We keep getting asked by university labs and small integrators for a ready-made indoor robot base: something they can use for mapping, navigation and delivery work without building a chassis first. It will sell through dealers, about 300 a year. It drives itself, carries 60 kg on a flat top at up to 2 m/s, and customers bolt their own racks on without drilling. Keep it within 800 x 650 mm on the floor and 500 mm high with screen and sensors on. It must turn on the spot in a 1 m aisle and weigh no more than 70 kg empty. It has to see obstacles all round at shin height, and have a 3D scan from above the deck.

Sites are dry and indoors, with ramps up to 1:12. It must climb those loaded and hold there if the power goes. On the level, with the load on, it should stop from full speed within 2 m. People need an emergency stop, and a way to push a dead robot aside. A charge should last 13 hours on a quiet day: standing mostly, driving empty ten minutes in the hour, screen and 3D scan off. It has to fit our existing charging dock, which has two sprung contacts on the centreline, 82 and 112 mm above the floor, and an infrared beacon at 143 mm. The operator's screen is a 13.3 inch touch monitor with VESA 75 holes.

Dealers will do the repairs, so a drive wheel or the battery must come out with the outer shells still on. We're a sheet-metal and welding shop. We can't tool up moulds or press dies for anything much bigger than a hand, and one fitter builds each robot.

# The design

**What the ramp and the aisle ask for**

I take 63.5 kg for the robot, so 123.5 kg loaded. On 1:12 the slope pulls with 123.5 × 9.81 / 12 = 101 N. With 15 N allowed for castor drag, the drive must push with 116 N.

**Wheels and floor contact**

1. **Two driven wheels in the middle, a swivel castor near each corner.** Turning about the middle sweeps 863 mm over the bumpers. With the driven axle near one end, 250 mm from the middle, the far corners would sweep about 1.3 m and miss the 1 m aisle. Two castors on the centreline would leave only the drive springs to hold the load level sideways.

2. **Castors rigid, drive wheels sprung.** Six rigid wheels fail at the foot of a ramp. With castor contacts 254 mm ahead and 300 mm behind, the middle wheels hang 254 × 300 / 554 / 12 = 11.5 mm clear. Sprung castors would let the deck sink under the load. Each drive wheel therefore moves 20 mm down and 15 mm up.

3. **An upright slide, not a swinging arm.** On a 150 mm arm pivoted at axle height, the motor's 18 N m peak would change the tyre load by 18 / 0.15 = 120 N. On a vertical slide it changes nothing. Each milled 6061 carriage runs on four ball bushes and two hardened 12 mm rods, 156 mm apart.

4. **Tyre load by a threaded collar.** The spring is compressed 34 mm at 4.7 N/mm, about 160 N. With some 50 N of wheel and carriage, each tyre presses with about 209 N. Both together press with 418 N, less than the empty weight of 623 N, so the castors stay down. Payload goes to the castors and adds no grip. For a load that stays aboard, the collars go down up to 16 mm, which gives 284 N per tyre.

**Drive and brake**

5. **Direct-drive hub motors, 200 mm tyres.** The ramp needs 116 N × 0.1 m / 2 = 5.8 N m per wheel; each motor gives 7 N m continuously and 18 N m peak. 2 m/s is 191 rpm. A geared motor beside each wheel would have to fit the 49 mm between wheel guard and battery strap, which is too short for 180 W with gearbox and brake.

6. **Spring-applied brakes in the hubs.** They hold 12 N m each, or 240 N at the floor, against 101 N on the ramp. Losing power or pressing any stop applies them. A separate spring-return switch frees them so a dead robot can be pushed; it also opens the stop circuit, so the robot cannot drive meanwhile.

**A body that a scanner can see past**

7. **Two flat lidars in opposite corners, in an open waist.** One lidar in a corner loses the quarter behind it, and one above the deck loses whatever the payload hides. The waist is open from 160 to 190 mm above the floor. Everything that crosses it, wheels included, stays inside a 580 × 450 mm core, notched at the two lidars. This sets the narrow 320 mm track, with the slides outboard of the wheels. The 3D lidar stands 50 mm above the deck.

8. **Welded steel chassis.** A 4 mm base plate carries two castor bridges, four 30 × 30 × 3 posts and two sills. A bolted top frame of 40 × 20 × 3 beams takes the payload. With half the load at a rail's end, 125 mm beyond a post, the moment is 294 × 125 = 37 N m, about 27 MPa at the bolt holes.

9. **Separate sheet shells.** Moulded covers this size are ruled out by our tooling, so the skirts are rolled from 1.5 mm steel, welded and ground. Each shell is fixed to the chassis by itself, with 1.2 mm between them. The deck and hatch are 4 mm aluminium, about 4 kg; steel would weigh about 12 kg.

10. **Two slotted rails, 360 mm apart, over the frame beams.** Racks clamp along 575 mm without drilling, except right above each rail's four screws.

**Energy, docking and wiring**

11. **A 24 V, 30 Ah LiFePO4 pack.** The quiet day takes 33 W standing plus 25 W for a sixth of the time, about 37 W. A 20 Ah pack would give 12.9 h when new and less with age. This one weighs some 2 kg more and is 146 mm high. The pack leaves downward on a cradle that closes the belly. Its plugs are under the deck hatch.

12. **Dock contacts.** Two nickel-plated brass bars, 70 × 15 mm, sit at 82 and 112 mm in an acetal block. Infrared receivers look through a dark window at 143 mm. Each charging input lies behind a diode, so exposed metal is dead.

13. **Cables.** Motor, encoder and brake leads leave through the axle's 10.5 mm bore and run in a loop that takes the wheel's travel. Long runs pass saddles on the wheel guards, power on the left and signals on the right. Leads to the upper shell cross the waist inside the core. The front stop's lead lies on that shell's floor, along the right side.

**Making**

- Chassis: S235 sheet and tube, lasered, bent or sawn, welded, powder coated.
- Shells: DC01 sheet, lasered, rolled or bent, welded, powder coated white.
- Trays, wheel guards, deck: 5052 sheet.
- Carriages and axle clamps: milled 6061. Spring collars and lidar stand cap: turned.
- Bumpers: extruded EPDM lengths with small pressed corners.
- Dock block and contacts: milled acetal and brass.
- Bought: hub motors, castors, dampers, bushes, rods, battery, computer, motor driver, sensors, screen, switches.

**Assembly**

1. Press the castor nuts into the loose bridges; weld and coat the chassis.
2. Fit castors, rubber buffers, dampers, carriages and rods.
3. Fit the wheel guards, then lift each wheel in from below and clamp its axle.
4. Fit the loaded electronics trays, motor driver and converter.
5. Lower the lower shell over the chassis; set the corner lidars down through it.
6. Hang the upper shell on the posts and bolt the top frame over it.
7. Plug in the harness; fit deck, rails, 3D lidar and screen.
8. Raise the battery from below, plug it in and close the hatch.

For service, a wheel drops out after its four clamp screws, with its leads passing down a 50 mm wide way in the base plate. The battery, once unplugged, drops out after four cradle screws.

**Check against the brief**

- Size: met, 706 × 576 mm over the bumpers and 431 mm high at the screen.
- Turning in 1 m: met, 863 mm.
- Mass under 70 kg: 63.5 kg is my item-by-item estimate and the design figure. The safety scanners and the reserve battery will add to that. To be weighed.
- 60 kg payload: met for a load centred on the deck, with the frame at no more than 27 MPa of its steel's 235. Between the 3D lidar's stand and the screen only about 255 mm of the deck's length is free, so longer loads need a rack on the rails. With all of it over one corner, that castor carries 65 kg with its share of the robot. A 50 kg castor would be overloaded by 30%, so all four are rated at 80 kg.
- 2 m/s and climbing 1:12: met on motor ratings, 116 N needed and 140 N available. Grip is the tighter limit: about 124 N at the ramp's foot, at friction 0.4. That is only 8 N more than needed, at a guessed friction, so climbing loaded is not yet shown. The grip is to be tested; if it falls short, the collars must go down, for 2 × (284 - 54) × 0.4 = 184 N.
- Holding on 1:12: met, if that friction is borne out. At the ramp's foot each tyre loses 11.5 × 4.7 = 54 N, which still leaves 124 N of grip at friction 0.4 against 101 N.
- Stopping in 2 m: (418 × 0.4 + 15) / 123.5 = 1.5 m/s², so about 1.5 m with the delay. To be tested.
- 13 hours: met on paper, but with an aged pack only once the brakes are applied at every halt: at 80% of capacity, 720 × 0.8 / 37 = 15.6 h. Over 13 h it can then give 720 × 0.8 / 13 = 44 W, so the safety scanners called for below may draw at most 7 W more than the present lidars. The power board must also apply the brakes at every halt, and no switch for that is in the wiring yet. Held released, they take 20 W more, and an aged pack lasts at most 720 × 0.8 / 53 = 10.9 h. To be tested.
- All-round view at shin height: met, by two lidars looking out between 160 and 190 mm. 3D scan from above the deck: met, but the screen hides some 45° to the rear, and a tall load hides more.
- Racks without drilling, dock heights, VESA 75: met. Contact with the dock is not: each brass bar has a groove 8 mm wide and 6.5 mm deep on the centreline, just where the sprung contacts press. The bars must be milled with an unbroken face.
- Emergency stop: met in function, not yet in colour. ISO 13850 asks for yellow behind the red heads, so the pale collars must change, and the power button beside the left one must lose its red cap. With only the two buttons on the rear panel, someone in front would have to reach round. A third, in series, therefore sits in a 70 mm well on the front, its head 3 mm behind the bumper's face.
- Pushing by hand: met with charge in the pack, missed with a flat one. The brake release is for level floors only, since nothing holds the robot while the switch is turned. The switch springs back, so that letting go applies the brakes; a latching one would leave the robot free to roll. With a flat pack it needs 24 V from outside, through the socket beside the switch. A small reserve battery aboard must supply that. Its cells, which have to free both brakes with 20 W after months unused, its charging and its place have still to be worked out.
- Wheel and battery out with the shells on: met. A rack over the hatch must come off before the battery can be unplugged.
- 300 a year: no mould larger than a bumper corner. One fitter can lift the 6.1 kg battery and 4.1 kg wheels in from below; the hours per robot are not worked out.

**Weak spots**

- Stopping down a 1:12 ramp, loaded, takes an estimated 3.1 m, or 1.8 m with the collars down. Its software, still to be written, must hold it to 1.4 m/s until a site's ramps are mapped, and from then on slow it to that ahead of each ramp down, for 3.1 × 0.7² = 1.5 m.
- From rest, loaded, it climbs a square sill of only about 3.5 mm, or 7 mm with the collars down, and that at friction 0.6. Higher sills need a bevel.
- The collars must go back up before it runs empty, or the castors can lift. When empty, the controller must limit acceleration to 1 m/s². Even with all the weight at deck height that tips with 63.5 × 1 × 0.29 = 18 N m, against (623 - 418) × 0.254 = 52 N m from the castors. In an emergency stop the brakes pull with up to 240 N, so the centre of mass must lie below 52 / 240 = 0.22 m; its height is to be worked out.
- With screen and 3D lidar on, I estimate 13 hours from a new pack, and 8 if it also carries 60 kg without a halt.
- The bumper protects paint and furniture; it does not sense contact. Nor are the two corner lidars safety-rated, so a sure stop for a person in the way is missed. They must become safety-rated scanners that open the stop circuit themselves; these are larger and dearer, so the waist has to be worked out anew. The model below has neither these scanners nor the reserve battery yet, and both hold up its release.

design.py (build123d, millimetres) builds the pieces and their assembly, and ends with product, the parts list, where each made piece names the folder of its shop programs. Its other words: bodies: what moves as one, the first standing still; joins: how the copies of a body hold; joints: a tree, each at 0 in the pose drawn; stops: copies that meet at the end of a range; rolls: how it runs on the floor; springs: their two ends; cables: drawn only; order: each copy with the way it comes from, and how far; show: about six seconds of the product at work; along: threaded on before the wire is fixed; carries: the load of its use; yearly: how many are made in a year; spec: the ratings, loads, sizes and flows of such a product; drives: what moves each axis; tools: tool points with their payload. Part 1 of 4:

FILE: design.py
"""Indoor differential service robot base: two sprung hub motors, four castors, welded steel chassis and shells."""

import math

from build123d import *


# The origin lies on the floor between the drive wheels. The robot drives toward -x; its left side is -y.
SIDES = (-1, 1)
QUARTERS = [(sx, sy) for sx in SIDES for sy in SIDES]
CLEAR = {3: 3.4, 4: 4.5, 5: 5.5, 6: 6.6}  # clearance holes
PITCH = {3: 0.5, 4: 0.7, 5: 0.8, 6: 1}
CLINCH = {3: (4.2, 6.3, 1.5), 4: (5.4, 7.9, 2), 6: (8.7, 11, 4)}  # self-clinching nuts: hole, body, height
SUNK_M3, SUNK_M4 = 6.8, 9  # countersinks of ISO 10642 heads
DOWEL_D, DOWEL_L, DOWEL_SLIP = 4, 6, 4.03  # ISO 2338 m6: tight in an H7 hole, free in the wider one
RIVET_NUT_D, RIVET_NUT_L, RIVET_NUT_THREAD = 6, 11, 6  # countersunk M4 rivet nuts in the top frame
SHEET = 2  # brackets and trays
EDGE_R, LEAD_IN, STUD_HOLE = 3, 0.5, 6  # outside corners; chamfer at a seat's mouth; a hole that clears a weld stud's flange
EDGE_BREAK = 0.3  # on the cut edges that a hand meets, where a piece is not tumbled; edge=0 gives a sheet piece as the laser leaves it

# Shells
SHELL_L, SHELL_W, CORNER, SKIN = 686, 556, 50, 1.5
SKIRT_Z, LEDGE_Z, SOFFIT_Z, DECK_Z, DECK_T = 37, 160, 190, 290, 4
CORNER_X, CORNER_Y = SHELL_L / 2 - CORNER, SHELL_W / 2 - CORNER
INSIDE_X, INSIDE_Y = SHELL_L / 2 - SKIN, SHELL_W / 2 - SKIN
LOWER_H, UPPER_H = LEDGE_Z - SKIN - SKIRT_Z, DECK_Z - DECK_T - SOFFIT_Z - SKIN
CORE_X, CORE_Y, NOTCH, CORE_GAP = 290, 225, 40, 0.3  # waist core, notched for the corner lidars
SHELL_GAP = 1.2  # between the two shells, each of which hangs on the chassis by itself
CORE_H = SOFFIT_Z - LEDGE_Z - SHELL_GAP
WAIST_Z = LEDGE_Z + CORE_H / 2
BUMPER_R, BUMPER_WALL = 10, 2.5  # extruded lengths between pressed corners
LIGHT_L, LIGHT_H, LIGHT_D, LIGHT_WALL, LIGHT_FEED_X = 490, 27, 5, 1.2, 215
ANTENNA_D, ANTENNA_H, ANTENNA_STUD, ANTENNA_X, ANTENNA_Y, ANTENNA_Z = 46, 9, 12, -250, -130, 240  # outside the steel, on the right side and the front
RELEASE_X, FEED_X, FEED_D, KNOB_H = 255, 220, 12, 9  # brake release and its socket, on the right side and inside the bumper's outline
TAB_L, TAB_W, TAB_T, TAB_PITCH, TAB_HOLE = 30, 24, 4, 200, 6.6  # wide holes let each shell be set true
HANGER_T, HANGER_DROP, HANGER_HOLE = 3, 22, 9

# Rear console
RECESS_W, RECESS_Z, RECESS_H = 420, 210, 60
PANEL_X, PANEL_Z, PANEL_LEAN, CHEEK_L = 323, 233, 8, 39
RESET_Y, POWER_Y, STOP_Y, GAUGE_Y, CHARGE_Y, USB_Y = -172, -133, 83, -14, 37, 157
BUTTON_D, ROUND_D, CHARGE_D, RESET_D = 22, 28, 16, 12  # threaded barrels; the buttons take the 22.3 hole of IEC 60947-5-1
PANEL_PLAY = 0.3
FITTINGS = [(RESET_Y, RESET_D), (POWER_Y, BUTTON_D), (-STOP_Y, BUTTON_D), (GAUGE_Y, ROUND_D), (CHARGE_Y, CHARGE_D), (STOP_Y, BUTTON_D), (USB_Y, ROUND_D)]
BARREL_L, BLOCK_L, STOP_TRAVEL, POWER_TRAVEL, RESET_TRAVEL = 16, 24, 4, 3, 1.5
WELL_D, WELL_DEPTH, WELL_Y = 70, 16, 130  # the front stop's well keeps its head 3 behind the bumper's face, with room for fingers round it

# Docking window and contacts
WINDOW_W, WINDOW_H, WINDOW_Z, WINDOW_LAP, WINDOW_T = 94, 13, 143, 5, 2
CONTACT_W, CONTACT_H, CONTACT_Z, CONTACT_PROUD, CONTACT_GAP, PAD_GAP, PAD_R = 70, 15, (82, 112), 6.5, 1.5, 8, 3.2
CONTACT_SUNK, CONTACT_PLAY, CONTACT_SCREW_Y, CONTACT_TAP = 4, 0.2, 19, 7
CONTACT_T = CONTACT_SUNK + SKIN + CONTACT_PROUD
SLEEVE_D, SLEEVE_HOLE = 6, 6.2  # brass sleeves take the contact screws' force past the plastic
INSULATOR_W, INSULATOR_Z, INSULATOR_H, INSULATOR_T = 132, 74, 82, 12
INSULATOR_STUD_Y, INSULATOR_STUD_Z, DOCK_SCREW_Y = 54, 97, 59
BAY_W, BAY_Z, BAY_R = 106, 129, 5  # room in the insulator for the infrared receivers

# Sensors
SCANNER_D, SCANNER_H, SCANNER_Z, SCANNER_GAP = 79, 39, 149, 2
SCANNER_HOLES, SCANNER_PLATE_T, SCANNER_LEAD_HOLE = 32, 4, 16
SCANNER_WEB_X, SCANNER_MOUNT_W, SCANNER_REACH, SCANNER_MOUNT_T = -58, 58, 16, 3  # the mount's weld stands clear of the castor nuts, and it ends short of the corner probes
SCANNER_SCREWS, SCANNER_DOWELS = [(-35, -28), (-28, -35)], [(-26, 6), (6, -26)]  # a round dowel and a diamond pin
PROBE_D, PROBE_L, PROBE_FLANGE, PROBE_PROUD, PROBE_NUT, PROBE_Z = 16, 18, 20, 4.5, 22, (89, 123)
FRONT_PROBE_Y, FRONT_PROBE_Z = 120, 106
PROBE_WASHER_T, PROBE_SQUEEZE = 4, 0.2  # rubber beds a corner probe's nut on the curved wall
CAMERA_W, CAMERA_H, CAMERA_D, CAMERA_Z, CAMERA_HOLES = 90, 25, 30, (128, 240), 45
LENS_W, LENS_H, CAMERA_STUD_Y, CAMERA_MOUNT_W = 84, 19, 68, 26

# Chassis
BASE_Z, BASE_T, BASE_GAP = 39, 4, 2
BASE_TOP = BASE_Z + BASE_T
WHEEL_SLOT, BATTERY_OPENING, BRIDGE_WINDOW = (206, 58), (216, 158), (88, 200)  # wheels and battery come out downward
WAY_W, WAY_ROOM, WAY_R = 50, 28, 6  # cable way through base plate and sill: its width, and its room past the axle's end, where the phase lead's bend takes 21
BRIDGE_L, BRIDGE_W, BRIDGE_T = 500, 113, 4
POST, POST_X, POST_Y, POST_WALL, TUBE_R, CAP_T = 30, 175, 203, 3, 3, 6
SILL_W, SILL_H, SILL_WALL, VENT = 30, 20, 2, 5  # vents let the air out of shut tubes in welding
BEAM_L, BEAM_W, BEAM_H, BEAM_Y, BEAM_WALL, BOLT_Y, BOLT_ACCESS = 580, 40, 20, 192, 3, 200, 13
CROSS_X, CROSS_L = (-268, 80, 230), 2 * BEAM_Y - BEAM_W
FRAME_Z = DECK_Z - DECK_T - BEAM_H
POST_H = FRAME_Z - HANGER_T - CAP_T - BASE_TOP

# Castors
CASTOR_X, CASTOR_Y, CASTOR_D, CASTOR_W, TRAIL = 277, 168, 50, 24, 23
CASTOR_H, CASTOR_PLATE, CASTOR_HOLES, CASTOR_OPENING = 70, 60, 48, 104
BRIDGE_TOP = CASTOR_H + BRIDGE_T
SILL_L, SILL_Y = 2 * CASTOR_X - BRIDGE_W, POST_Y + (POST + SILL_W) / 2

# Drive wheels and suspension
WHEEL_R, TYRE_W, WHEEL_Y, RIM_R = 100, 50, 160, 83
AXLE_D, AXLE_FLATS, AXLE_BORE = 20, 17, 10.5
DROOP, BUMP = 20, 15  # each wheel slides upright, so its torque does not change its load; the foot of a 1:12 ramp takes 11.5
GUIDE_D, GUIDE_X, GUIDE_PLAY, GUIDE_TAP = 12, 78, 0.02, 18
BUSH_D, BUSH_L, BUSH_FLANGE, BUSH_FLANGE_T, BUSH_HOLES, BUSH_SINK = 21, 30, (42, 27), 6, 32, (7.5, 4.1)  # LMH12UU
CARRIAGE_W, SEAT_Z, BAR_Z, TOWER_Z, TOWER_L, CARRIAGE_R, BUSH_TAP = 30, -7, 16, 50, 44, 8, 10  # heights from the axle
EYE_Z, EYE_D, EYE_SINK, FORK_W = 25, 8, (16, 5), 10
EAR_L, EAR_Z = 56, 36  # the ear bridges the axle's groove at full width: the clamp's 12 kN move each bush by 0.01 at most, half its play
EYE_GRIP = CARRIAGE_W - 2 * EYE_SINK[1]
GROOVE_W, CLAMP, CLAMP_GAP, CLAMP_HOLES, CLAMP_TAP, TAP_ROOM = AXLE_D + 0.1, (46, 27, 15), 0.5, (30, 15), 12, 3
AXLE_END_Y = POST_Y + CLAMP[1] / 2
WAY_Y = AXLE_END_Y + WAY_ROOM
CHANNEL, CHANNEL_WALL, CHANNEL_L, CHANNEL_Z = 20, 3, 2 * POST_X - POST, BASE_TOP + POST_H
GUIDE_L = CHANNEL_Z - CHANNEL_WALL - BASE_Z
DAMPER_L, DAMPER_D, DAMPER_BODY_L, DAMPER_NECK, ROD_D, ROD_L, SEAT_H = 120, 20, 75, 12, 6, 85, 18
SHORTEST, LONGEST = DAMPER_L - BUMP - 4, DAMPER_L + DROOP + 6  # the rubber stops give this much before the piston ends its stroke
DAMPER_Z = WHEEL_R + EYE_Z + DAMPER_L
COLLAR_D, COLLAR_H, COLLAR_DROP = 32, 8, 28  # one collar sets the spring, a second locks it
SPRING_OD, SPRING_WIRE, SPRING_COILS, SPRING_FREE = 30, 3, 9, 108  # 4.7 N/mm
# The castors are rigid, so the collars decide each tyre's load. As drawn, for an empty deck, it is 209 N. For each kg that stays aboard they
# go down one turn, 16 at most: 284 N, with the spring 10 short of solid at full bump. With 60 kg aboard, from 2 m/s, at friction 0.4, 15 N of castor drag and 50 ms of delay:
#   collars down 16    stops in 1.1 m on the level and 1.8 m down 1:12; at friction 0.6 it mounts a square 7 mm sill from rest
#   collars as drawn   stops in 1.5 m on the level and 3.1 m down 1:12; at friction 0.6 it mounts a square 3.5 mm sill from rest
SPRING_L = DAMPER_L - COLLAR_DROP - SEAT_H
BUFFER_D, BUFFER_H, BUFFER_X = 20, WHEEL_R + SEAT_Z - DROOP - BASE_TOP, 41
GUARD_Y, GUARD_W, GUARD_L, GUARD_H, GUARD_R, GUARD_FOOT, GUARD_HOLES = 129, 54, 216, 183, 100, 16, (140, 240)

# Battery and electronics
BATTERY_L, BATTERY_W, BATTERY_H, BATTERY_PLAY = 208, 154, 146, 1
CRADLE, CRADLE_H, CRADLE_WALL_W, CRADLE_HOLES = (204, 224), 30, 150, (170, 200)  # a door under the base plate
PAD_L, PAD_W, PAD_T, PAD_Y, LOW_SQUEEZE, TOP_SQUEEZE = 120, 30, 6, 45, 1.6, 2.1  # soft foam: two pads under the battery, one under the strap
BATTERY_Z = BASE_Z + PAD_T - LOW_SQUEEZE
STRAP_W, STRAP_Y, STRAP_FOOT, STRAP_HOLES = 40, BATTERY_W / 2 + BATTERY_PLAY + SHEET, 24, (20, 188)
STRAP_H = BATTERY_Z + BATTERY_H + PAD_T - TOP_SQUEEZE + SHEET - BASE_Z
SADDLE, SADDLE_GAP, SADDLE_Z = 36, 3, 130
TRAY_X, TRAY_L, FRONT_TRAY_W, REAR_TRAY_W, TRAY_H, TRAY_FOOT = 166, 100, 256, 300, 20, 22
TRAY_HOLES = {width: (70, width + 28) for width in (FRONT_TRAY_W, REAR_TRAY_W)}
TRAY_TOP = BASE_TOP + TRAY_H
COMPUTER, COMPUTER_Y, COMPUTER_HOLES = (90, 103, 38), 65, [(sx * 35, sy * 42) for sx, sy in QUARTERS]
HUB, HUB_Y, HUB_HOLES = (96, 40, 22), -22, [(-35, 0), (35, 0)]
LIDAR_BOX, LIDAR_BOX_Y, LIDAR_BOX_HOLES = (80, 55, 25), -85, [(-28, 0), (28, 0)]
DRIVER, DRIVER_HOLES = (97, 120, 31), [(0, -68), (0, 68)]
CONVERTER, CONVERTER_Y, CONVERTER_HOLES = (60, 60, 30), -85, [(0, -38), (0, 38)]
BOARD_T, STANDOFF_L, BOARD_HOLE, BOARD_R = 1.6, 10, 3.2, 3
BOARD_Z = TRAY_TOP - SHEET + STANDOFF_L
POWER_BOARD, POWER_BOARD_Y, POWER_BOARD_HOLES = (100, 200), -45, [(sx * 44, sy * y) for sx, sy in QUARTERS for y in (31, 94)]
CHASSIS_BOARD, CHASSIS_BOARD_Y, CHASSIS_BOARD_HOLES = (100, 80), 105, [(sx * 44, sy * 34) for sx, sy in QUARTERS]
DOCK_BOARD, DOCK_BOARD_HOLES = (128, 24), [(-DOCK_SCREW_Y, 0), (DOCK_SCREW_Y, 0)]

# Where the plugs stand on each unit and board, from its centre
PLUG_H = 8
BATTERY_PLUGS = {"load": (60, -58), "charge": (60, 10)}
DRIVER_PLUGS = {"left motor": (36, -48), "left encoder": (18, -48), "supply": (36, -14), "CAN": (36, 14), "right encoder": (18, 48), "right motor": (36, 48)}
CONVERTER_PLUGS = {"in": (0, 14), "out": (0, -14)}
COMPUTER_PLUGS = {"supply": (35, -41), "hub": (12, -41), "lidar": (-12, -41), "low camera": (-35, -41), "high camera": (-35, -18), "front antenna": (-35, 6), "side antenna": (-35, 41),
                  "video": (12, 41), "serial": (35, 18), "touch": (35, -6)}
HUB_PLUGS = {"supply": (38, -8), "panel": (38, 9), "uplink": (12, 0), "rear scanner": (-12, 0), "front scanner": (-38, 0)}
LIDAR_BOX_PLUGS = {"supply": (28, 12), "lidar": (-6, 12), "network": (-28, 12)}
POWER_PLUGS = {"battery": (-30, -46), "motors": (-30, -70), "converter": (44, -9), "charge": (-33, 93), "socket": (-20, 93), "dock": (-7.5, 93), "link": (19, 93),
               "left brake": (44, 3.5), "button": (44, 13), "gauge": (44, 22), "left stop": (44, 42), "right stop": (44, 55), "release": (44, 69), "right brake": (44, 83),
               "reset": (-10, 9), "screen": (-44, -4), "lidar box": (-44, 8), "hub": (-44, 20)}
CHASSIS_PLUGS = {"link": (-11, -34), "left light": (22, -34), "right light": (22, 34), "CAN": (-44, 17), "serial": (-44, 0), "probes": (-22, 34), "dock": (44, -12), "service": (44, 12)}
DOCK_PLUG = (0, 0)
SCREEN_PLUGS = {"video": (0, -7), "touch": (7, 5), "supply": (-7, 5)}

# Deck
DECK_SCREW_X, DECK_SCREW_Y, FRONT_SCREW_Y = 195, 200, 106
EDGE_SCREW_X, EDGE_SCREW_Y = (120, 265), 161  # round the deck's rim, into tabs of the upper shell
HATCH_X, HATCH_L, HATCH_W, HATCH_R, HATCH_GAP, HATCH_SCREW_Y = 55, 185, 340, 6, 0.7, 160  # service hatch; its screws stand clear of the screen
SLOT_L, SLOT_W, SLOT_X = 86, 22, (2, 50)
SPARE_HOLE, CABLE_HOLE_D = (-98, -22), 20
SCREEN_HOLE_X, GROMMET_D, GROMMET_BORE, GROMMET_LIP = 257, 25, 15, 1.5
RAIL_X, RAIL_L, RAIL_Y, RAIL_W, RAIL_H = -300, 575, 180, 20, 12
RAIL_SLOT, RAIL_LIP, RAIL_CHAMBER, RAIL_FLOOR, RAIL_VOID = 6.2, 1.8, 11, 5.5, 3.2  # T-slot 6 of the 20 series, for M5 slot nuts
RAIL_SCREWS, RAIL_BORE, RAIL_SEAT = [RAIL_X + 25 + 175 * k for k in range(4)], 8, 3.2

# 3D lidar and its stand
LIDAR_X, LIDAR_D, LIDAR_BASE_H, LIDAR_WINDOW_H, LIDAR_TOP_H = -174, 100, 16, 45, 16
LIDAR_PCD, LIDAR_PIN_ANGLE = 70, 45
DIAMOND_D, DIAMOND_LAND, DIAMOND_ANGLE = 3.96, 1, 60  # head of the pin that clocks each lidar: with the round dowel it takes up 0.14 either way between the two holes
DIAMOND_HOLE, DIAMOND_SHANK = 3, 3.01  # its r6 shank in an H7 hole
RING_OD, RING_ID, RING_T, RING_PCD = 120, 72, 3, 110
STAND_H, CAGE_R, CAGE_T, LEG_W, LEG_ANGLE, BAND_H = 50, 48, 3, 9, 30, 12
STAND_CAP_D, STAND_CAP_T, STAND_RIM_H, STAND_SKIRT_D, STAND_BORE, STAND_HOLE = 104, 3, 2, 101, 96.6, 20
CAGE_H = STAND_H - RING_T - STAND_CAP_T
CAP_SCREWS = [(45 * k, 7 if k % 2 else 4) for k in range(8)]  # angle, and drop below the top of the cage

# Screen
SCREEN_W, SCREEN_L, SCREEN_T, SCREEN_TILT, SCREEN_X, SCREEN_Z = 306, 204, 9, 32, 314, 315
BEZEL, CHIN, GLASS_T, GLASS_ROOM = 5, 18, 1, 1.2
VESA = 75  # VESA MIS-D 75, M4
MOUNT_W, MOUNT_X, MOUNT_SCREW_Y, MOUNT_SCREW_H, FOOT_L = 102, 304, 38, 13, 27
MOUNT_T, MOUNT_REACH, MOUNT_HOLE, FOOT_H, FOOT_HOLES = 4, 152, 36, 25, [(-15, -30), (-15, 30)]

UP = (Align.CENTER, Align.CENTER, Align.MIN)
DOWN = (Align.CENTER, Align.CENTER, Align.MAX)


def grid(size):
    """The four corners of a centred pattern."""
    return [(sx * size[0] / 2, sy * size[1] / 2) for sx, sy in QUARTERS]


def polar(radius, angle):
    return radius * math.cos(math.radians(angle)), radius * math.sin(math.radians(angle))


def facing(point, z, x=None):
    """The place at a point whose own z points that way."""
    return Location(Plane(point, x_dir=x, z_dir=z))


def bent_section(middle, t, plane):
    """The section of sheet that is bent along a middle line, with an inside radius of one thickness."""
    points = [Vector(p) for p in middle]
    ways = [(b - a).normalized() for a, b in zip(points, points[1:])]
    lefts = [Vector(-w.Y, w.X) for w in ways]
    mitres = [lefts[0], *((a + b) / (1 + a.dot(b)) for a, b in zip(lefts, lefts[1:])), lefts[-1]]
    left, right = ([p + m * s * t / 2 for p, m in zip(points, mitres)] for s in (1, -1))
    with BuildSketch(plane) as section:
        Polygon(*right, *left[::-1], align=None)
        for k in range(1, len(points) - 1):
            inner, outer = (left, right) if ways[k - 1].cross(ways[k]).Z > 0 else (right, left)
            fillet(section.vertices().sort_by_distance(inner[k])[0], t)
            fillet(section.vertices().sort_by_distance(outer[k])[0], 2 * t)
    return section.sketch


def hat_section(width, height, foot, t, plane):
    """A top hat: width over its legs, height over all, feet that stand out from the legs."""
    leg = (width - t) / 2
    half = [(leg, height - t / 2), (leg, t / 2), (width / 2 + foot, t / 2)]
    return bent_section([(-u, v) for u, v in half[::-1]] + half, t, plane)


def tube_section(w, h, wall, plane):
    with BuildSketch(plane) as section:
        RectangleRounded(w, h, TUBE_R)
        if TUBE_R > wall:
            RectangleRounded(w - 2 * wall, h - 2 * wall, TUBE_R - wall, mode=Mode.SUBTRACT)
        else:
            Rectangle(w - 2 * wall, h - 2 * wall, mode=Mode.SUBTRACT)
    return section.sketch


def turned(*outline):
    """A solid of revolution about z, from (radius, z) corners."""
    with BuildPart() as part:
        with BuildSketch(Plane.XZ):
            Polygon(*outline, align=None)
        revolve(axis=Axis.Z)
    return part.part


def ring(bore, outside, z0, z1):
    return turned((bore / 2, z0), (outside / 2, z0), (outside / 2, z1), (bore / 2, z1))


# ---------------------------------------------------------------- chassis

BASE_TAPPED = [*((sx * TRAY_X + x, y) for sx, holes in zip(SIDES, TRAY_HOLES.values()) for x, y in grid(holes)), *grid(CRADLE_HOLES), *grid(GUARD_HOLES)]
GUIDE_SPOTS, BUFFER_SPOTS = ([(sx * x, sy * POST_Y) for sy in SIDES for sx in SIDES] for x in (GUIDE_X, BUFFER_X))
TAB_X, TAB_Y = INSIDE_X - TAB_W / 2, INSIDE_Y - TAB_W / 2
TAB_SPOTS = [(k * TAB_PITCH, sy * TAB_Y) for sy in SIDES for k in (-1, 0, 1)]
CROSS_NUTS = [sy * y for y in (HATCH_SCREW_Y, FRONT_SCREW_Y) for sy in SIDES]  # all cross tubes are alike: each has the holes for hatch and deck
# Both bridges are alike: each has the holes of the motor driver and the converter.
BRIDGE_TAPPED = [*DRIVER_HOLES, *((x, CONVERTER_Y + y) for x, y in CONVERTER_HOLES)]
BEAM_NUTS = [*((x, RAIL_Y) for x in RAIL_SCREWS), *((sx * DECK_SCREW_X, DECK_SCREW_Y) for sx in SIDES)]


def base_outline():
    with BuildSketch() as outline:
        RectangleRounded(2 * (INSIDE_X - BASE_GAP), 2 * (INSIDE_Y - BASE_GAP), CORNER - SKIN - BASE_GAP)
        with Locations(*((0, sy * WHEEL_Y) for sy in SIDES)):
            RectangleRounded(*WHEEL_SLOT, 8, mode=Mode.SUBTRACT)
        with Locations(*((0, sy * (WHEEL_Y + WAY_Y) / 2) for sy in SIDES)):  # the axle comes up here with its leads on
            RectangleRounded(WAY_W, WAY_Y - WHEEL_Y, WAY_R, mode=Mode.SUBTRACT)
        RectangleRounded(*BATTERY_OPENING, EDGE_R, mode=Mode.SUBTRACT)
        RectangleRounded(STRAP_W + 2 * SHEET, 2 * (STRAP_Y + STRAP_FOOT + SHEET), EDGE_R, mode=Mode.SUBTRACT)
        with Locations(*grid((2 * CASTOR_X, 2 * CASTOR_Y))):
            Circle(CASTOR_OPENING / 2, mode=Mode.SUBTRACT)
        with Locations(*((sx * CASTOR_X, 0) for sx in SIDES)):  # the bridges cover these
            RectangleRounded(*BRIDGE_WINDOW, 8, mode=Mode.SUBTRACT)
    return outline.sketch


def make_base_plate(edge=EDGE_BREAK):
    with BuildPart() as plate:
        extrude(base_outline(), BASE_T)
        if edge:
            chamfer(plate.edges().group_by(Axis.Z)[0], edge)
        with Locations(*TAB_SPOTS):
            Hole(TAB_HOLE / 2)
        with Locations(*grid((2 * POST_X, 2 * POST_Y))):
            Hole(VENT / 2)
        with Locations(*BUFFER_SPOTS):
            Hole(CLEAR[6] / 2)
        with Locations(*(facing((x, y, 0), (0, 0, -1)) for x, y in GUIDE_SPOTS)):  # H7; the rods go in from below
            CounterSinkHole(GUIDE_D / 2, GUIDE_D / 2 + LEAD_IN, 2 * BASE_T, 90)
        with Locations(*BASE_TAPPED):
            Hole(4 / 2)
    return plate.part


def make_castor_bridge():
    leg, top = (BRIDGE_W - BRIDGE_T) / 2, BRIDGE_TOP - BASE_TOP - BRIDGE_T / 2
    with BuildPart() as bridge:
        extrude(bent_section([(-leg, 0), (-leg, top), (leg, top), (leg, 0)], BRIDGE_T, Plane.XZ), BRIDGE_L / 2, both=True)
        with Locations(*((x, sy * CASTOR_Y + y) for sy in SIDES for x, y in grid((CASTOR_HOLES,) * 2))):
            Hole(CLINCH[6][0] / 2)
        with Locations(*BRIDGE_TAPPED):
            Hole(4 / 2)
    return bridge.part


def make_sill():
    """Its own y points outboard. The cable way also vents it, and its outer wall runs on unbroken."""
    with BuildPart() as sill:
        extrude(tube_section(SILL_W, SILL_H, SILL_WALL, Plane.YZ), SILL_L / 2, both=True)
        with BuildSketch():
            with Locations((0, WAY_Y - SILL_Y)):
                RectangleRounded(WAY_W, 2 * SILL_W, WAY_R, align=(Align.CENTER, Align.MAX))
        extrude(amount=SILL_H, both=True, mode=Mode.SUBTRACT)
    return sill.part


def make_post():
    with BuildPart() as post:
        extrude(tube_section(POST, POST, POST_WALL, Plane.XY), POST_H)
    return post.part


def make_post_cap():
    with BuildPart() as cap:
        with BuildSketch():
            RectangleRounded(POST, POST, TUBE_R)
        extrude(amount=CAP_T)
        with Locations((0, BOLT_Y - POST_Y)):
            Hole(6 / 2)
    return cap.part


def make_strut_channel():
    """Origin in the middle of its back. It lies open side down between two posts, and holds the damper's eye and the guide rods."""
    with BuildPart() as channel:
        with BuildSketch(Plane.YZ):
            Rectangle(CHANNEL, CHANNEL, align=(Align.CENTER, Align.MIN))
            with Locations((0, CHANNEL_WALL)):
                Rectangle(CHANNEL - 2 * CHANNEL_WALL, CHANNEL, align=(Align.CENTER, Align.MIN), mode=Mode.SUBTRACT)
        extrude(amount=CHANNEL_L / 2, both=True)
        with Locations(*((sx * GUIDE_X, 0) for sx in SIDES)):
            Hole(CLEAR[6] / 2)
        with Locations(facing((0, 0, CHANNEL_Z - DAMPER_Z), (0, 1, 0))):
            Hole(EYE_D / 2)
    return channel.part


def frame_beam(side):
    with BuildPart() as beam:
        extrude(tube_section(BEAM_W, BEAM_H, BEAM_WALL, Plane.YZ), BEAM_L / 2, both=True)
        with Locations(*((x, side * (y - BEAM_Y), BEAM_H / 2) for x, y in BEAM_NUTS)):
            CounterSinkHole(RIVET_NUT_D / 2, SUNK_M4 / 2, BEAM_H / 2, 90)
        with Locations(*((sx * POST_X, side * (BOLT_Y - BEAM_Y)) for sx in SIDES)):
            Cylinder(BOLT_ACCESS / 2, BEAM_H, align=UP, mode=Mode.SUBTRACT)  # the bolt's head and washer go down to the lower wall
            Cylinder(CLEAR[6] / 2, BEAM_H, align=DOWN, mode=Mode.SUBTRACT)
    return beam.part


def make_left_beam():
    return frame_beam(-1)


def make_right_beam():
    return frame_beam(1)


def make_cross_tube():
    with BuildPart() as tube:
        extrude(tube_section(BEAM_H, BEAM_H, BEAM_WALL, Plane.XZ), CROSS_L / 2, both=True)
        with Locations(*((0, y, BEAM_H / 2) for y in CROSS_NUTS)):
            CounterSinkHole(RIVET_NUT_D / 2, SUNK_M4 / 2, BEAM_H / 2, 90)
        Cylinder(VENT / 2, BEAM_H, align=DOWN, mode=Mode.SUBTRACT)
    return tube.part


# ---------------------------------------------------------------- suspension


CARRIAGE_L = 2 * GUIDE_X + TOWER_L
BUSH_SCREW_SPOTS = [(sx * GUIDE_X + k * BUSH_HOLES / 2, 0) for sx in SIDES for k in SIDES]


def carriage_outline():
    """From the side, with the axle at the origin: a bar with a tower round each rod, and the damper's ear between them."""
    with BuildSketch(Plane.XZ) as outline:
        with Locations((0, SEAT_Z)):
            Rectangle(CARRIAGE_L, TOWER_Z - SEAT_Z, align=(Align.CENTER, Align.MIN))
        with Locations((0, BAR_Z)):
            Rectangle(CARRIAGE_L - 2 * TOWER_L, TOWER_Z, align=(Align.CENTER, Align.MIN), mode=Mode.SUBTRACT)
            Rectangle(EAR_L, EAR_Z - BAR_Z, align=(Align.CENTER, Align.MIN))
        fillet(outline.vertices().filter_by(lambda v: abs(v.Y - EAR_Z) < 0.01), EDGE_R)
        fillet(outline.vertices().filter_by(lambda v: abs(v.Y - BAR_Z) < 0.01), CARRIAGE_R)
    return outline.sketch


def make_carriage():
    with BuildPart() as carriage:
        extrude(carriage_outline(), CARRIAGE_W / 2, both=True)
        with Locations((0, 0, BAR_Z)):  # the ear is a fork for the damper's eye
            Box(EAR_L + 2 * (CARRIAGE_R + 1), FORK_W, TOWER_Z, align=UP, mode=Mode.SUBTRACT)
        with Locations(*(facing((0, sy * CARRIAGE_W / 2, EYE_Z), (0, sy, 0)) for sy in SIDES)):  # the eye screw's head and nut are sunk
            CounterBoreHole(EYE_D / 2, EYE_SINK[0] / 2, EYE_SINK[1], CARRIAGE_W / 2)
        with Locations((0, 0, AXLE_FLATS / 2)):  # the axle comes up into this groove, and bears on its flat
            Box(GROOVE_W, 2 * CARRIAGE_W, CARRIAGE_W, align=DOWN, mode=Mode.SUBTRACT)
        mouth = carriage.edges().filter_by(Axis.Y).filter_by(lambda e: abs(e.center().Z - SEAT_Z) < 0.01 and abs(e.center().X) < GROOVE_W)
        chamfer(mouth, LEAD_IN)
        for z, way in ((SEAT_Z, -1), (TOWER_Z, 1)):
            with Locations(*(facing((sx * GUIDE_X, 0, z), (0, 0, way)) for sx in SIDES)):  # H7 seats of the ball bushes
                CounterSinkHole(BUSH_D / 2, BUSH_D / 2 + LEAD_IN, TOWER_Z, 90)
            with Locations(*(facing((x, y, z), (0, 0, way)) for x, y in BUSH_SCREW_SPOTS)):
                Hole(4 / 2, BUSH_TAP)
                Hole(3.3 / 2, BUSH_TAP + TAP_ROOM)
        with Locations(*(facing((x, y, SEAT_Z), (0, 0, -1)) for x, y in grid(CLAMP_HOLES))):
            Hole(5 / 2, CLAMP_TAP)
            Hole(4.2 / 2, CLAMP_TAP + TAP_ROOM)
    return carriage.part


CLAMP_Z = SEAT_Z - CLAMP_GAP  # the gap lets the four M5 screws, at 3 N m, squeeze the flats
CLAMP_GROOVE = AXLE_FLATS / 2 + CLAMP_Z


def make_axle_clamp():
    with BuildPart() as clamp:
        with BuildSketch():
            RectangleRounded(CLAMP[0], CLAMP[1], EDGE_R)
        extrude(amount=CLAMP[2])
        Box(GROOVE_W, 2 * CARRIAGE_W, CLAMP_GROOVE, align=UP, mode=Mode.SUBTRACT)
        with Locations(*grid(CLAMP_HOLES)):
            Hole(CLEAR[5] / 2)
    return clamp.part


def guard_outline(inset=0):
    """The arch over a wheel, standing on z = 0."""
    with BuildSketch(Plane.XZ) as outline:
        Rectangle(GUARD_L - 2 * inset, GUARD_H - inset, align=(Align.CENTER, Align.MIN))
        fillet(outline.vertices().group_by(Axis.Y)[-1], GUARD_R + SHEET - inset)
    return outline.sketch


def make_guard_wall():
    """It parts the wheel from the electronics. Origin under its inboard face; the wheel is on +y."""
    with BuildPart() as wall:
        extrude(bent_section([(-GUARD_FOOT, SHEET / 2), (SHEET / 2, SHEET / 2), (SHEET / 2, GUARD_H)], SHEET, Plane.YZ), GUARD_L / 2, both=True)
        extrude(guard_outline(), 2 * GUARD_FOOT, both=True, mode=Mode.INTERSECT)
        with Locations(*((sx * GUARD_HOLES[0] / 2, GUARD_HOLES[1] / 2 - GUARD_Y) for sx in SIDES)):
            Hole(CLEAR[4] / 2)
    return wall.part


def make_guard_arch():
    with BuildPart() as arch:
        extrude(guard_outline(), GUARD_W, dir=(0, 1, 0))
        extrude(guard_outline(SHEET), GUARD_W, dir=(0, 1, 0), mode=Mode.SUBTRACT)
    return arch.part


def make_spring():
    return ring(SPRING_OD - 2 * SPRING_WIRE, SPRING_OD, 0, SPRING_L)


def make_spring_collar():
    with BuildPart() as collar:
        Cylinder(COLLAR_D / 2, COLLAR_H, align=UP)  # knurled
        Hole(DAMPER_D / 2)  # M20 x 1
        chamfer(collar.edges().filter_by(GeomType.CIRCLE).filter_by(lambda e: e.radius > DAMPER_D / 2), LEAD_IN)
    return collar.part


# ---------------------------------------------------------------- battery bay and trays


def make_battery_cradle():
    """Its end walls and the strap's legs locate the battery."""
    wall = BATTERY_L / 2 + BATTERY_PLAY + SHEET / 2
    with BuildPart() as cradle:
        with BuildSketch():
            RectangleRounded(*CRADLE, EDGE_R)
        extrude(amount=SHEET)
        extrude(bent_section([(-wall, CRADLE_H), (-wall, SHEET / 2), (wall, SHEET / 2), (wall, CRADLE_H)], SHEET, Plane.XZ), CRADLE_WALL_W / 2, both=True)
        with Locations(*grid(CRADLE_HOLES), *grid(STRAP_HOLES)):
            Hole(CLEAR[4] / 2)
    return cradle.part


def make_battery_strap():
    with BuildPart() as strap:
        extrude(hat_section(2 * STRAP_Y, STRAP_H, STRAP_FOOT, SHEET, Plane.YZ), STRAP_W / 2, both=True)
        with Locations(*grid(STRAP_HOLES)):
            Hole(CLINCH[4][0] / 2)
    return strap.part


def make_battery_pad():
    with BuildPart() as pad:
        with BuildSketch():
            RectangleRounded(PAD_L, PAD_W, EDGE_R)
        extrude(amount=PAD_T)
    return pad.part


UNIT_SPOTS = [(x, at + y) for at, holes in ((COMPUTER_Y, COMPUTER_HOLES), (HUB_Y, HUB_HOLES), (LIDAR_BOX_Y, LIDAR_BOX_HOLES)) for x, y in holes]
STANDOFF_SPOTS = [(x, at + y) for at, holes in ((POWER_BOARD_Y, POWER_BOARD_HOLES), (CHASSIS_BOARD_Y, CHASSIS_BOARD_HOLES)) for x, y in holes]


def tray(width, spots, d):
    with BuildPart() as part:
        extrude(hat_section(width, TRAY_H, TRAY_FOOT, SHEET, Plane.YZ), TRAY_L / 2 + SHEET, both=True)
        with Locations(*grid(TRAY_HOLES[width])):
            Hole(CLEAR[4] / 2)
        with Locations(*spots):
            Hole(d / 2)
    return part.part


def make_computer_tray():
    return tray(FRONT_TRAY_W, UNIT_SPOTS, CLEAR[3])


def make_board_tray():
    return tray(REAR_TRAY_W, STANDOFF_SPOTS, CLINCH[3][0])


def board(size, holes):
    with BuildPart() as part:
        with BuildSketch():
            RectangleRounded(*size, BOARD_R)
        extrude(amount=BOARD_T)
        with Locations(*holes):
            Hole(BOARD_HOLE / 2)
    return part.part


def make_power_board():
    return board(POWER_BOARD, POWER_BOARD_HOLES)


def make_chassis_board():
    return board(CHASSIS_BOARD, CHASSIS_BOARD_HOLES)


def make_dock_board():
    return board(DOCK_BOARD, DOCK_BOARD_HOLES)


SCANNER_MOUNT_H = SCANNER_Z - SCANNER_PLATE_T - BRIDGE_TOP


def make_scanner_mount():
    """Welded on a castor bridge. Origin under the lidar's axis, on the face that carries the plate."""
    t = SCANNER_MOUNT_T
    section = bent_section([(SCANNER_WEB_X, -SCANNER_MOUNT_H), (SCANNER_WEB_X, -t / 2), (SCANNER_REACH, -t / 2)], t, Plane.XZ.offset(-SCANNER_REACH))
    with BuildPart() as mount:
        extrude(section, SCANNER_MOUNT_W, dir=(0, -1, 0))
        with Locations(*SCANNER_SCREWS):
            Hole(3 / 2)
        for spot, d in zip(SCANNER_DOWELS, (DOWEL_D, DIAMOND_HOLE)):
            with Locations(spot):
                Hole(d / 2)
        Hole(SCANNER_LEAD_HOLE / 2)
    return mount.part


def scanner_outline(radius):
    """Round, with a square corner toward the core, where a driver passes the lidar."""
    with BuildSketch() as outline:
        Circle(radius)
        Rectangle(radius, radius, align=(Align.MAX, Align.MAX))
        fillet(outline.vertices().sort_by_distance((-radius, -radius))[0], EDGE_R)
    return outline.sketch


def make_scanner_plate():
    """Countersunk screws centre the lidar on it; it goes down on the mount's dowel and diamond pin."""
    with BuildPart() as plate:
        extrude(scanner_outline(SCANNER_D / 2), SCANNER_PLATE_T)
        with Locations(*(facing((x, y, 0), (0, 0, -1)) for x, y in grid((SCANNER_HOLES,) * 2))):
            CounterSinkHole(CLEAR[3] / 2, SUNK_M3 / 2, 2 * SCANNER_PLATE_T, 90)
        with Locations(*SCANNER_SCREWS):
            Hole(CLEAR[3] / 2)
        with Locations(*SCANNER_DOWELS):
            Hole(DOWEL_SLIP / 2)
        Hole(SCANNER_LEAD_HOLE / 2)
    return plate.part


def make_camera_mount():
    """Origin on the inside of the skirt, z into the robot."""
    width = CAMERA_W + 8 * SHEET
    with BuildPart() as mount:
        extrude(hat_section(width, CAMERA_D + SHEET, CAMERA_STUD_Y + 10 - width / 2, SHEET, Plane.XZ), CAMERA_MOUNT_W / 2, both=True)
        with Locations(*((sx * CAMERA_STUD_Y, 0) for sx in SIDES)):
            Hole(STUD_HOLE / 2)
        with Locations(*((sx * CAMERA_HOLES / 2, 0) for sx in SIDES)):
            Hole(CLEAR[3] / 2)
        Hole(CAMERA_MOUNT_W / 4)  # USB plug
    return mount.part


# ---------------------------------------------------------------- shells

# Probes on the outside of the lower skirt, z pointing out
CORNER_PROBES = [facing((-CORNER_X - polar(CORNER, 45)[0], sy * (CORNER_Y + polar(CORNER, 45)[1]), z), (-1, sy, 0)) for sy in SIDES for z in PROBE_Z]
FRONT_PROBES = [facing((-SHELL_L / 2, sy * FRONT_PROBE_Y, FRONT_PROBE_Z), (-1, 0, 0)) for sy in SIDES]
ANTENNAS = [facing((-SHELL_L / 2, ANTENNA_Y, ANTENNA_Z), (-1, 0, 0)), facing((ANTENNA_X, SHELL_W / 2, ANTENNA_Z), (0, 1, 0))]
RELEASE, FEED = (facing((x, SHELL_W / 2, ANTENNA_Z), (0, 1, 0), (1, 0, 0)) for x in (RELEASE_X, FEED_X))
FRONT_STOP = facing((WELL_DEPTH - SHELL_L / 2, WELL_Y, ANTENNA_Z), (-1, 0, 0), (0, 1, 0))  # on the floor of its well


def skirt(height, bottom, camera_z, rear_openings, fittings, edge, open_below=False, wells=()):
    """A band rolled from one strip; its seam is welded and ground flush."""
    with BuildPart() as band:
        with BuildSketch():
            RectangleRounded(SHELL_L, SHELL_W, CORNER)
            RectangleRounded(2 * INSIDE_X, 2 * INSIDE_Y, CORNER - SKIN, mode=Mode.SUBTRACT)
        extrude(amount=height)
        with BuildSketch(Plane.YZ.offset(SHELL_L / 2)):
            for w, h, z in rear_openings:
                with Locations((0, z - bottom)):
                    Rectangle(w, h)
        extrude(amount=-2 * SKIN, mode=Mode.SUBTRACT)
        with BuildSketch(Plane.YZ.offset(-SHELL_L / 2)):  # depth camera
            with Locations((0, camera_z - bottom)):
                SlotOverall(LENS_W + 1, LENS_H + 1)
            for y, z in wells:
                with Locations((y, z - bottom)):
                    Circle(WELL_D / 2)
        extrude(amount=2 * SKIN, mode=Mode.SUBTRACT)
        if edge:
            ends = band.faces().filter_by(Plane.YZ).sort_by(Axis.X)
            chamfer([e for end in (ends[0], ends[-1]) for opening in end.inner_wires() for e in opening.edges()], edge)
            if open_below:
                chamfer(band.edges().group_by(Axis.Z)[0], edge)
        for place, barrel in fittings:
            with Locations(Pos(0, 0, -bottom) * place):
                Cylinder(barrel / 2 + 0.25, 6 * SKIN, mode=Mode.SUBTRACT)
    return band.part


def make_lower_skirt(edge=EDGE_BREAK):
    openings = [(WINDOW_W, WINDOW_H, WINDOW_Z), *((CONTACT_W + 2 * CONTACT_GAP, CONTACT_H + 2 * CONTACT_GAP, z) for z in CONTACT_Z)]
    return skirt(LOWER_H, SKIRT_Z, CAMERA_Z[0], openings, [(p, PROBE_D) for p in CORNER_PROBES + FRONT_PROBES], edge, open_below=True)


def make_upper_skirt(edge=EDGE_BREAK):
    fittings = [*((p, ANTENNA_STUD) for p in ANTENNAS), (RELEASE, BUTTON_D), (FEED, FEED_D)]
    return skirt(UPPER_H, SOFFIT_Z + SKIN, CAMERA_Z[1], [(RECESS_W, RECESS_H, RECESS_Z + RECESS_H / 2)], fittings, edge, wells=[(WELL_Y, ANTENNA_Z)])


def waist_ring(scanner_holes):
    opening = scanner_outline(SCANNER_D / 2 + SCANNER_GAP)
    with BuildPart() as part:
        with BuildSketch():
            RectangleRounded(SHELL_L, SHELL_W, CORNER)
            Rectangle(2 * (CORE_X - 2 * SKIN), 2 * (CORE_Y - SKIN), mode=Mode.SUBTRACT)
            with Locations(*((s * (CORE_X - NOTCH / 2), s * (CORE_Y - NOTCH / 2)) for s in SIDES)):
                Rectangle(NOTCH + 2 * SKIN, NOTCH + 2 * SKIN)
            if scanner_holes:
                add([Rot(0, 0, angle) * Pos(CORNER_X, CORNER_Y) * opening for angle in (0, 180)], mode=Mode.SUBTRACT)
        extrude(amount=SKIN)
    return part.part


def make_ledge(edge=EDGE_BREAK):
    blank = waist_ring(True)
    with BuildPart() as ledge:
        add(blank)
        if edge:
            top = ledge.faces().sort_by(Axis.Z)[-1]
            chamfer([e for rim in (top.outer_wire(), *top.inner_wires().sort_by(SortBy.LENGTH)[:2]) for e in rim.edges()], edge)  # outside, and round both lidars
    return ledge.part


def make_soffit(edge=EDGE_BREAK):
    blank = waist_ring(False)
    with BuildPart() as soffit:
        add(blank)
        if edge:
            chamfer(soffit.faces().sort_by(Axis.Z)[0].outer_wire().edges(), edge)
    return soffit.part


def make_core_wall():
    """The left side and the rear of the waist, from one lidar's notch to the other's; its twin is turned half round."""
    x, y, h = CORE_X - SKIN / 2, CORE_Y - SKIN / 2, CORE_H / 2
    middle = [(NOTCH - CORE_X + SKIN / 2, NOTCH - CORE_Y + SKIN), (NOTCH - CORE_X + SKIN / 2, -y), (x, -y), (x, y - NOTCH), (CORE_X - NOTCH + CORE_GAP, y - NOTCH)]
    with BuildPart() as wall:
        extrude(bent_section(middle, SKIN, Plane.XY), CORE_H, dir=(0, 0, 1))
        with Locations(*(facing((sx * LIGHT_FEED_X, -y, h), (0, 1, 0)) for sx in SIDES)):  # the light's lead
            Cylinder(6 / 2, 2 * SKIN, mode=Mode.SUBTRACT)
    return wall.part


def make_skirt_tab():
    with BuildPart() as tab:
        with BuildSketch():
            RectangleRounded(TAB_L, TAB_W, 2)
        extrude(amount=TAB_T)
        Hole(4 / 2)
    return tab.part


def make_shell_hanger():
    """Origin on the post's cap; it reaches out along +y to the upper skirt."""
    t, reach = HANGER_T, INSIDE_Y - POST_Y - HANGER_T / 2
    with BuildPart() as hanger:
        extrude(bent_section([(-POST / 2, t / 2), (reach, t / 2), (reach, -HANGER_DROP)], t, Plane.YZ), POST / 2, both=True)
        with Locations((0, BOLT_Y - POST_Y)):
            Hole(HANGER_HOLE / 2)
    return hanger.part


LEAN = math.radians(PANEL_LEAN)
PANEL = Plane((0, 0, 0), x_dir=(0, 1, 0), z_dir=(math.cos(LEAN), 0, math.sin(LEAN)))


def splay(x):
    """Half the recess's width, at x from the panel's middle: its ends open at 45 degrees."""
    return RECESS_W / 2 - (INSIDE_X - PANEL_X - x)


def make_console():
    """Floor, leaning panel and ceiling of the recess; origin on the panel's face between the fittings."""
    low, high, front = RECESS_Z - PANEL_Z - SKIN / 2, RECESS_Z + RECESS_H - PANEL_Z + SKIN / 2, INSIDE_X - PANEL_X
    back = [(-z * math.tan(LEAN) - SKIN / 2 / math.cos(LEAN), z) for z in (low, high)]
    with BuildPart() as console:
        extrude(bent_section([(front, low), *back, (front, high)], SKIN, Plane.XZ), RECESS_W / 2, both=True)
        with BuildSketch():  # floor and ceiling follow the splay
            Polygon(*((x, s * splay(x)) for s in SIDES for x in (front, -front)[::s]), align=None)
        extrude(amount=RECESS_H, both=True, mode=Mode.INTERSECT)
        for s in SIDES:  # the panel's own ends are cut square to it
            with BuildSketch(PANEL):
                edge = [(s * splay(x - SKIN), z / math.cos(LEAN)) for x, z in ((x, z * 1.1) for x, z in back)]
                Polygon(*edge, *((s * RECESS_W, v) for _, v in edge[::-1]), align=None)
            extrude(amount=SKIN, dir=PANEL.z_dir, both=True, mode=Mode.SUBTRACT)
        with BuildSketch(PANEL):
            for y, d in FITTINGS:
                with Locations((y, 0)):
                    Circle((d + PANEL_PLAY) / 2)
        extrude(amount=-2 * SKIN, mode=Mode.SUBTRACT)
    return console.part


def make_console_cheek():
    with BuildPart() as cheek:
        Box(CHEEK_L, RECESS_H + 2 * SKIN, SKIN, align=(Align.MIN, Align.CENTER, Align.MIN))
    return cheek.part


def make_well_wall():
    """Rolled from a strip. Origin on the well's floor; z toward the skirt."""
    return ring(WELL_D, WELL_D + 2 * SKIN, 0, WELL_DEPTH - SKIN)


def make_well_floor():
    return ring(BUTTON_D + PANEL_PLAY, WELL_D + 2 * SKIN, -SKIN, 0)


def bumper_section(hollow):
    """Half round, with its flat back on the sketch's y axis."""
    with BuildSketch() as section:
        Circle(BUMPER_R)
        Rectangle(BUMPER_R, 2 * BUMPER_R, align=(Align.MAX, Align.CENTER), mode=Mode.SUBTRACT)
        if hollow:
            offset(amount=-BUMPER_WALL, mode=Mode.SUBTRACT)
    return section.sketch


def bumper_length(length):
    with BuildPart() as bumper:
        extrude(bumper_section(True), length / 2, both=True)
    return bumper.part


def make_side_bumper():
    return bumper_length(2 * CORNER_X)


def make_end_bumper():
    return bumper_length(2 * CORNER_Y)


def make_bumper_corner():
    with BuildPart() as corner:
        revolve(Plane.XZ * Pos(CORNER, 0) * bumper_section(False), Axis.Z, 90)
    return corner.part

def make_light_diffuser():
    with BuildPart() as diffuser:
        with BuildSketch(Plane.YZ):
            Rectangle(LIGHT_H, LIGHT_D, align=(Align.CENTER, Align.MIN))
            Rectangle(LIGHT_H - 2 * LIGHT_WALL, LIGHT_D - LIGHT_WALL, align=(Align.CENTER, Align.MIN), mode=Mode.SUBTRACT)
        extrude(amount=LIGHT_L / 2, both=True)
    return diffuser.part


def make_dock_window():
    with BuildPart() as window:
        with BuildSketch():
            RectangleRounded(WINDOW_W + 2 * WINDOW_LAP, WINDOW_H + 2 * WINDOW_LAP, 2)
        extrude(amount=WINDOW_T)
    return window.part


def contact_outline():
    """Two rounded pads on a common back, seen along the contact's height."""
    with BuildSketch() as outline:
        Rectangle(CONTACT_W, CONTACT_T, align=(Align.CENTER, Align.MIN))
        with Locations((0, CONTACT_T)):
            RectangleRounded(PAD_GAP, 2 * CONTACT_PROUD, PAD_R, mode=Mode.SUBTRACT)
        fillet(outline.vertices().group_by(Axis.Y)[-1], PAD_R)
    return outline.sketch


def make_charging_contact():
    with BuildPart() as contact:
        extrude(contact_outline(), CONTACT_H / 2, both=True)
        with Locations(*(facing((sx * CONTACT_SCREW_Y, 0, 0), (0, -1, 0)) for sx in SIDES)):
            Hole(4 / 2, CONTACT_TAP)
            Hole(3.3 / 2, CONTACT_TAP + 2)
    return contact.part


def insulator_outline():
    with BuildSketch() as outline:
        with Locations((0, INSULATOR_H / 2)):
            RectangleRounded(INSULATOR_W, INSULATOR_H, EDGE_R)
        with Locations((0, BAY_Z - INSULATOR_Z)):
            RectangleRounded(BAY_W, INSULATOR_H, BAY_R, align=(Align.CENTER, Align.MIN), mode=Mode.SUBTRACT)
        fillet(outline.vertices().group_by(Axis.Y)[-1].filter_by(lambda v: abs(v.X) < BAY_W / 2 + 1), 1)
    return outline.sketch


def make_contact_insulator():
    """Origin at the middle of its lower edge, on the inner face; z toward the skirt."""
    with BuildPart() as block:
        extrude(insulator_outline(), INSULATOR_T)
        with BuildSketch(Plane.XY.offset(INSULATOR_T)):  # a seat for each contact
            with Locations(*((0, z - INSULATOR_Z) for z in CONTACT_Z)):
                Rectangle(2 * INSULATOR_W, CONTACT_H + CONTACT_PLAY)
            with Locations((0, 0)):
                Rectangle(2 * INSULATOR_W, CONTACT_H)
        extrude(amount=-CONTACT_SUNK, mode=Mode.SUBTRACT)
        with Locations(*((sx * CONTACT_SCREW_Y, z - INSULATOR_Z) for z in CONTACT_Z for sx in SIDES)):
            Hole(SLEEVE_HOLE / 2)
        with Locations(*((sx * INSULATOR_STUD_Y, INSULATOR_STUD_Z - INSULATOR_Z) for sx in SIDES)):
            Hole(STUD_HOLE / 2)
        with Locations(*((sx * DOCK_SCREW_Y, WINDOW_Z - INSULATOR_Z) for sx in SIDES)):
            Hole(3 / 2)
    return block.part


# ---------------------------------------------------------------- deck

RING_SPOTS = [polar(RING_PCD / 2, 45 + 90 * k) for k in range(4)]
LIDAR_SPOTS = [polar(LIDAR_PCD / 2, 90 * k) for k in range(4)]
LIDAR_DOWELS = [polar(LIDAR_PCD / 2, LIDAR_PIN_ANGLE + 180 * k) for k in range(2)]  # a round dowel and a diamond pin
FRONT_SPOTS = [(CROSS_X[0], sy * FRONT_SCREW_Y) for sy in SIDES]
DECK_SPOTS = grid((2 * DECK_SCREW_X, 2 * DECK_SCREW_Y)) + FRONT_SPOTS
SIDE_SPOTS, END_SPOTS = [spot for x in EDGE_SCREW_X for spot in grid((2 * x, 2 * TAB_Y))], grid((2 * TAB_X, 2 * EDGE_SCREW_Y))
EDGE_SPOTS = SIDE_SPOTS + END_SPOTS
HATCH_SPOTS = [(x - HATCH_X, sy * HATCH_SCREW_Y) for x in CROSS_X[1:] for sy in SIDES]
RAIL_SPOTS = [(x, sy * RAIL_Y) for sy in SIDES for x in RAIL_SCREWS]
FOOT_SPOTS = [(MOUNT_X - MOUNT_T + x, y) for x, y in FOOT_HOLES]


def deck_outline():
    with BuildSketch() as outline:
        RectangleRounded(SHELL_L, SHELL_W, CORNER)
        with Locations((HATCH_X + HATCH_L / 2, 0)):
            RectangleRounded(HATCH_L, HATCH_W, HATCH_R, mode=Mode.SUBTRACT)
        with Locations(*((x, 0) for x in SLOT_X)):
            SlotOverall(SLOT_L, SLOT_W, rotation=90, mode=Mode.SUBTRACT)
        with Locations(SPARE_HOLE):
            Circle(CABLE_HOLE_D / 2, mode=Mode.SUBTRACT)
    return outline.sketch


def make_deck(edge=EDGE_BREAK):
    with BuildPart() as deck:
        extrude(deck_outline(), DECK_T)
        if edge:
            chamfer(deck.edges().group_by(Axis.Z)[-1], edge)
        for spots, d in (([(LIDAR_X, 0), (SCREEN_HOLE_X, 0)], CABLE_HOLE_D), (RAIL_SPOTS, CLEAR[4]), (FOOT_SPOTS, CLINCH[4][0]), ([(LIDAR_X + x, y) for x, y in RING_SPOTS], CLINCH[3][0])):
            with Locations(*spots):
                Hole(d / 2)
        with Locations(*((x, y, DECK_T) for x, y in DECK_SPOTS + EDGE_SPOTS)):
            CounterSinkHole(CLEAR[4] / 2, SUNK_M4 / 2, counter_sink_angle=90)
    return deck.part


def hatch_outline():
    with BuildSketch() as outline:
        with Locations((HATCH_L / 2, 0)):
            RectangleRounded(HATCH_L - 2 * HATCH_GAP, HATCH_W - 2 * HATCH_GAP, HATCH_R - HATCH_GAP)
        with Locations((SLOT_X[1] - HATCH_X, 0)):  # the rear slot is the hatch's finger hold
            SlotOverall(SLOT_L, SLOT_W, rotation=90, mode=Mode.SUBTRACT)
    return outline.sketch


def make_hatch(edge=EDGE_BREAK):
    with BuildPart() as hatch:
        extrude(hatch_outline(), DECK_T)
        if edge:  # it is lifted out, so on both sides
            chamfer(hatch.edges().filter_by(Plane.XY), edge)
        with Locations(*((x, y, DECK_T) for x, y in HATCH_SPOTS)):
            CounterSinkHole(CLEAR[4] / 2, SUNK_M4 / 2, counter_sink_angle=90)
    return hatch.part


def rail_section():
    with BuildSketch() as section:
        RectangleRounded(RAIL_W, RAIL_H, 1, align=(Align.CENTER, Align.MIN))
        with Locations((0, RAIL_FLOOR)):
            Rectangle(RAIL_SLOT, RAIL_H, align=(Align.CENTER, Align.MIN), mode=Mode.SUBTRACT)
            Rectangle(RAIL_CHAMBER, RAIL_H - RAIL_FLOOR - RAIL_LIP, align=(Align.CENTER, Align.MIN), mode=Mode.SUBTRACT)
        with Locations(*((sx * (RAIL_W / 2 - RAIL_VOID), RAIL_VOID) for sx in SIDES)):
            Circle(RAIL_VOID / 2, mode=Mode.SUBTRACT)
    return section.sketch


def make_payload_rail():
    with BuildPart() as rail:
        extrude(Plane.YZ * rail_section(), RAIL_L)
        chamfer([e for end in rail.faces().filter_by(Plane.YZ) for e in end.outer_wire().edges()], EDGE_BREAK)
        with Locations(*((x - RAIL_X, 0, RAIL_H) for x in RAIL_SCREWS)):
            CounterBoreHole(CLEAR[4] / 2, RAIL_BORE / 2, RAIL_H - RAIL_SEAT)
    return rail.part


def make_stand_ring():
    with BuildPart() as part:
        Cylinder(RING_OD / 2, RING_T, align=UP)
        Hole(RING_ID / 2)
        with Locations(*RING_SPOTS):
            Hole(CLEAR[3] / 2)
    return part.part


def radial(radius, angle, z):
    return facing((*polar(radius, angle), z), (*polar(1, angle), 0))


def make_stand_cage():
    """A band with four legs, rolled from one blank."""
    gap = 90 - math.degrees(LEG_W / (CAGE_R - CAGE_T / 2))
    with BuildPart() as cage:
        Cylinder(CAGE_R, CAGE_H, align=UP)
        Hole(CAGE_R - CAGE_T)
        with PolarLocations(0, 4, LEG_ANGLE + 45 - gap / 2):
            Cylinder(2 * CAGE_R, CAGE_H - BAND_H, gap, align=None, mode=Mode.SUBTRACT)
        with Locations(*(radial(CAGE_R, angle, CAGE_H - drop) for angle, drop in CAP_SCREWS)):
            Hole(3 / 2, 2 * CAGE_T)
    return cage.part


def make_stand_cap():
    """Origin on the face that rests on the cage."""
    rim = STAND_CAP_T - STAND_RIM_H
    with BuildPart() as cap:
        with BuildSketch(Plane.XZ):
            Polygon((STAND_HOLE / 2, 0), (STAND_BORE / 2, 0), (STAND_BORE / 2, LEAD_IN - BAND_H), (STAND_BORE / 2 + LEAD_IN, -BAND_H), (STAND_SKIRT_D / 2, -BAND_H),
                    (STAND_SKIRT_D / 2, rim), (STAND_CAP_D / 2, rim), (STAND_CAP_D / 2, STAND_CAP_T), (STAND_HOLE / 2, STAND_CAP_T), align=None)
        revolve(axis=Axis.Z)
        outside = cap.edges().filter_by(GeomType.CIRCLE).group_by(SortBy.RADIUS)
        chamfer([*outside[-1], outside[-2].sort_by(Axis.Z)[0]], EDGE_BREAK)  # the rim, and the foot of the skirt
        with Locations(*LIDAR_SPOTS):
            Hole(CLEAR[4] / 2)
        for spot, d in zip(LIDAR_DOWELS, (DOWEL_D, DIAMOND_HOLE)):
            with Locations(spot):
                Hole(d / 2)
        with Locations(*(radial(STAND_SKIRT_D / 2, angle, -drop) for angle, drop in CAP_SCREWS)):
            Hole(CLEAR[3] / 2, 2 * SHEET)
    return cap.part


def make_screen_foot():
    """Origin on the deck, under the face that the screen's bracket is screwed to."""
    with BuildPart() as foot:
        extrude(bent_section([(-FOOT_L, MOUNT_T / 2), (-MOUNT_T / 2, MOUNT_T / 2), (-MOUNT_T / 2, FOOT_H)], MOUNT_T, Plane.XZ), MOUNT_W / 2, both=True)
        fillet(foot.edges().filter_by(Axis.Z).group_by(Axis.X)[0], 6)
        with Locations(*FOOT_HOLES):
            Hole(CLEAR[4] / 2)
        with Locations(*(facing((0, sy * MOUNT_SCREW_Y, MOUNT_SCREW_H), (1, 0, 0)) for sy in SIDES)):
            Hole(4 / 2, 2 * MOUNT_T)
    return foot.part


TILT = math.radians(SCREEN_TILT)
SCREEN = facing((SCREEN_X, 0, SCREEN_Z), (math.sin(TILT), 0, math.cos(TILT)), (0, 1, 0))  # the middle of the lower edge of its back
SCREEN_MOUNT = Pos(MOUNT_X, 0, DECK_Z)
VESA_SPOTS = [(x, SCREEN_L / 2 + y) for x, y in grid((VESA, VESA))]
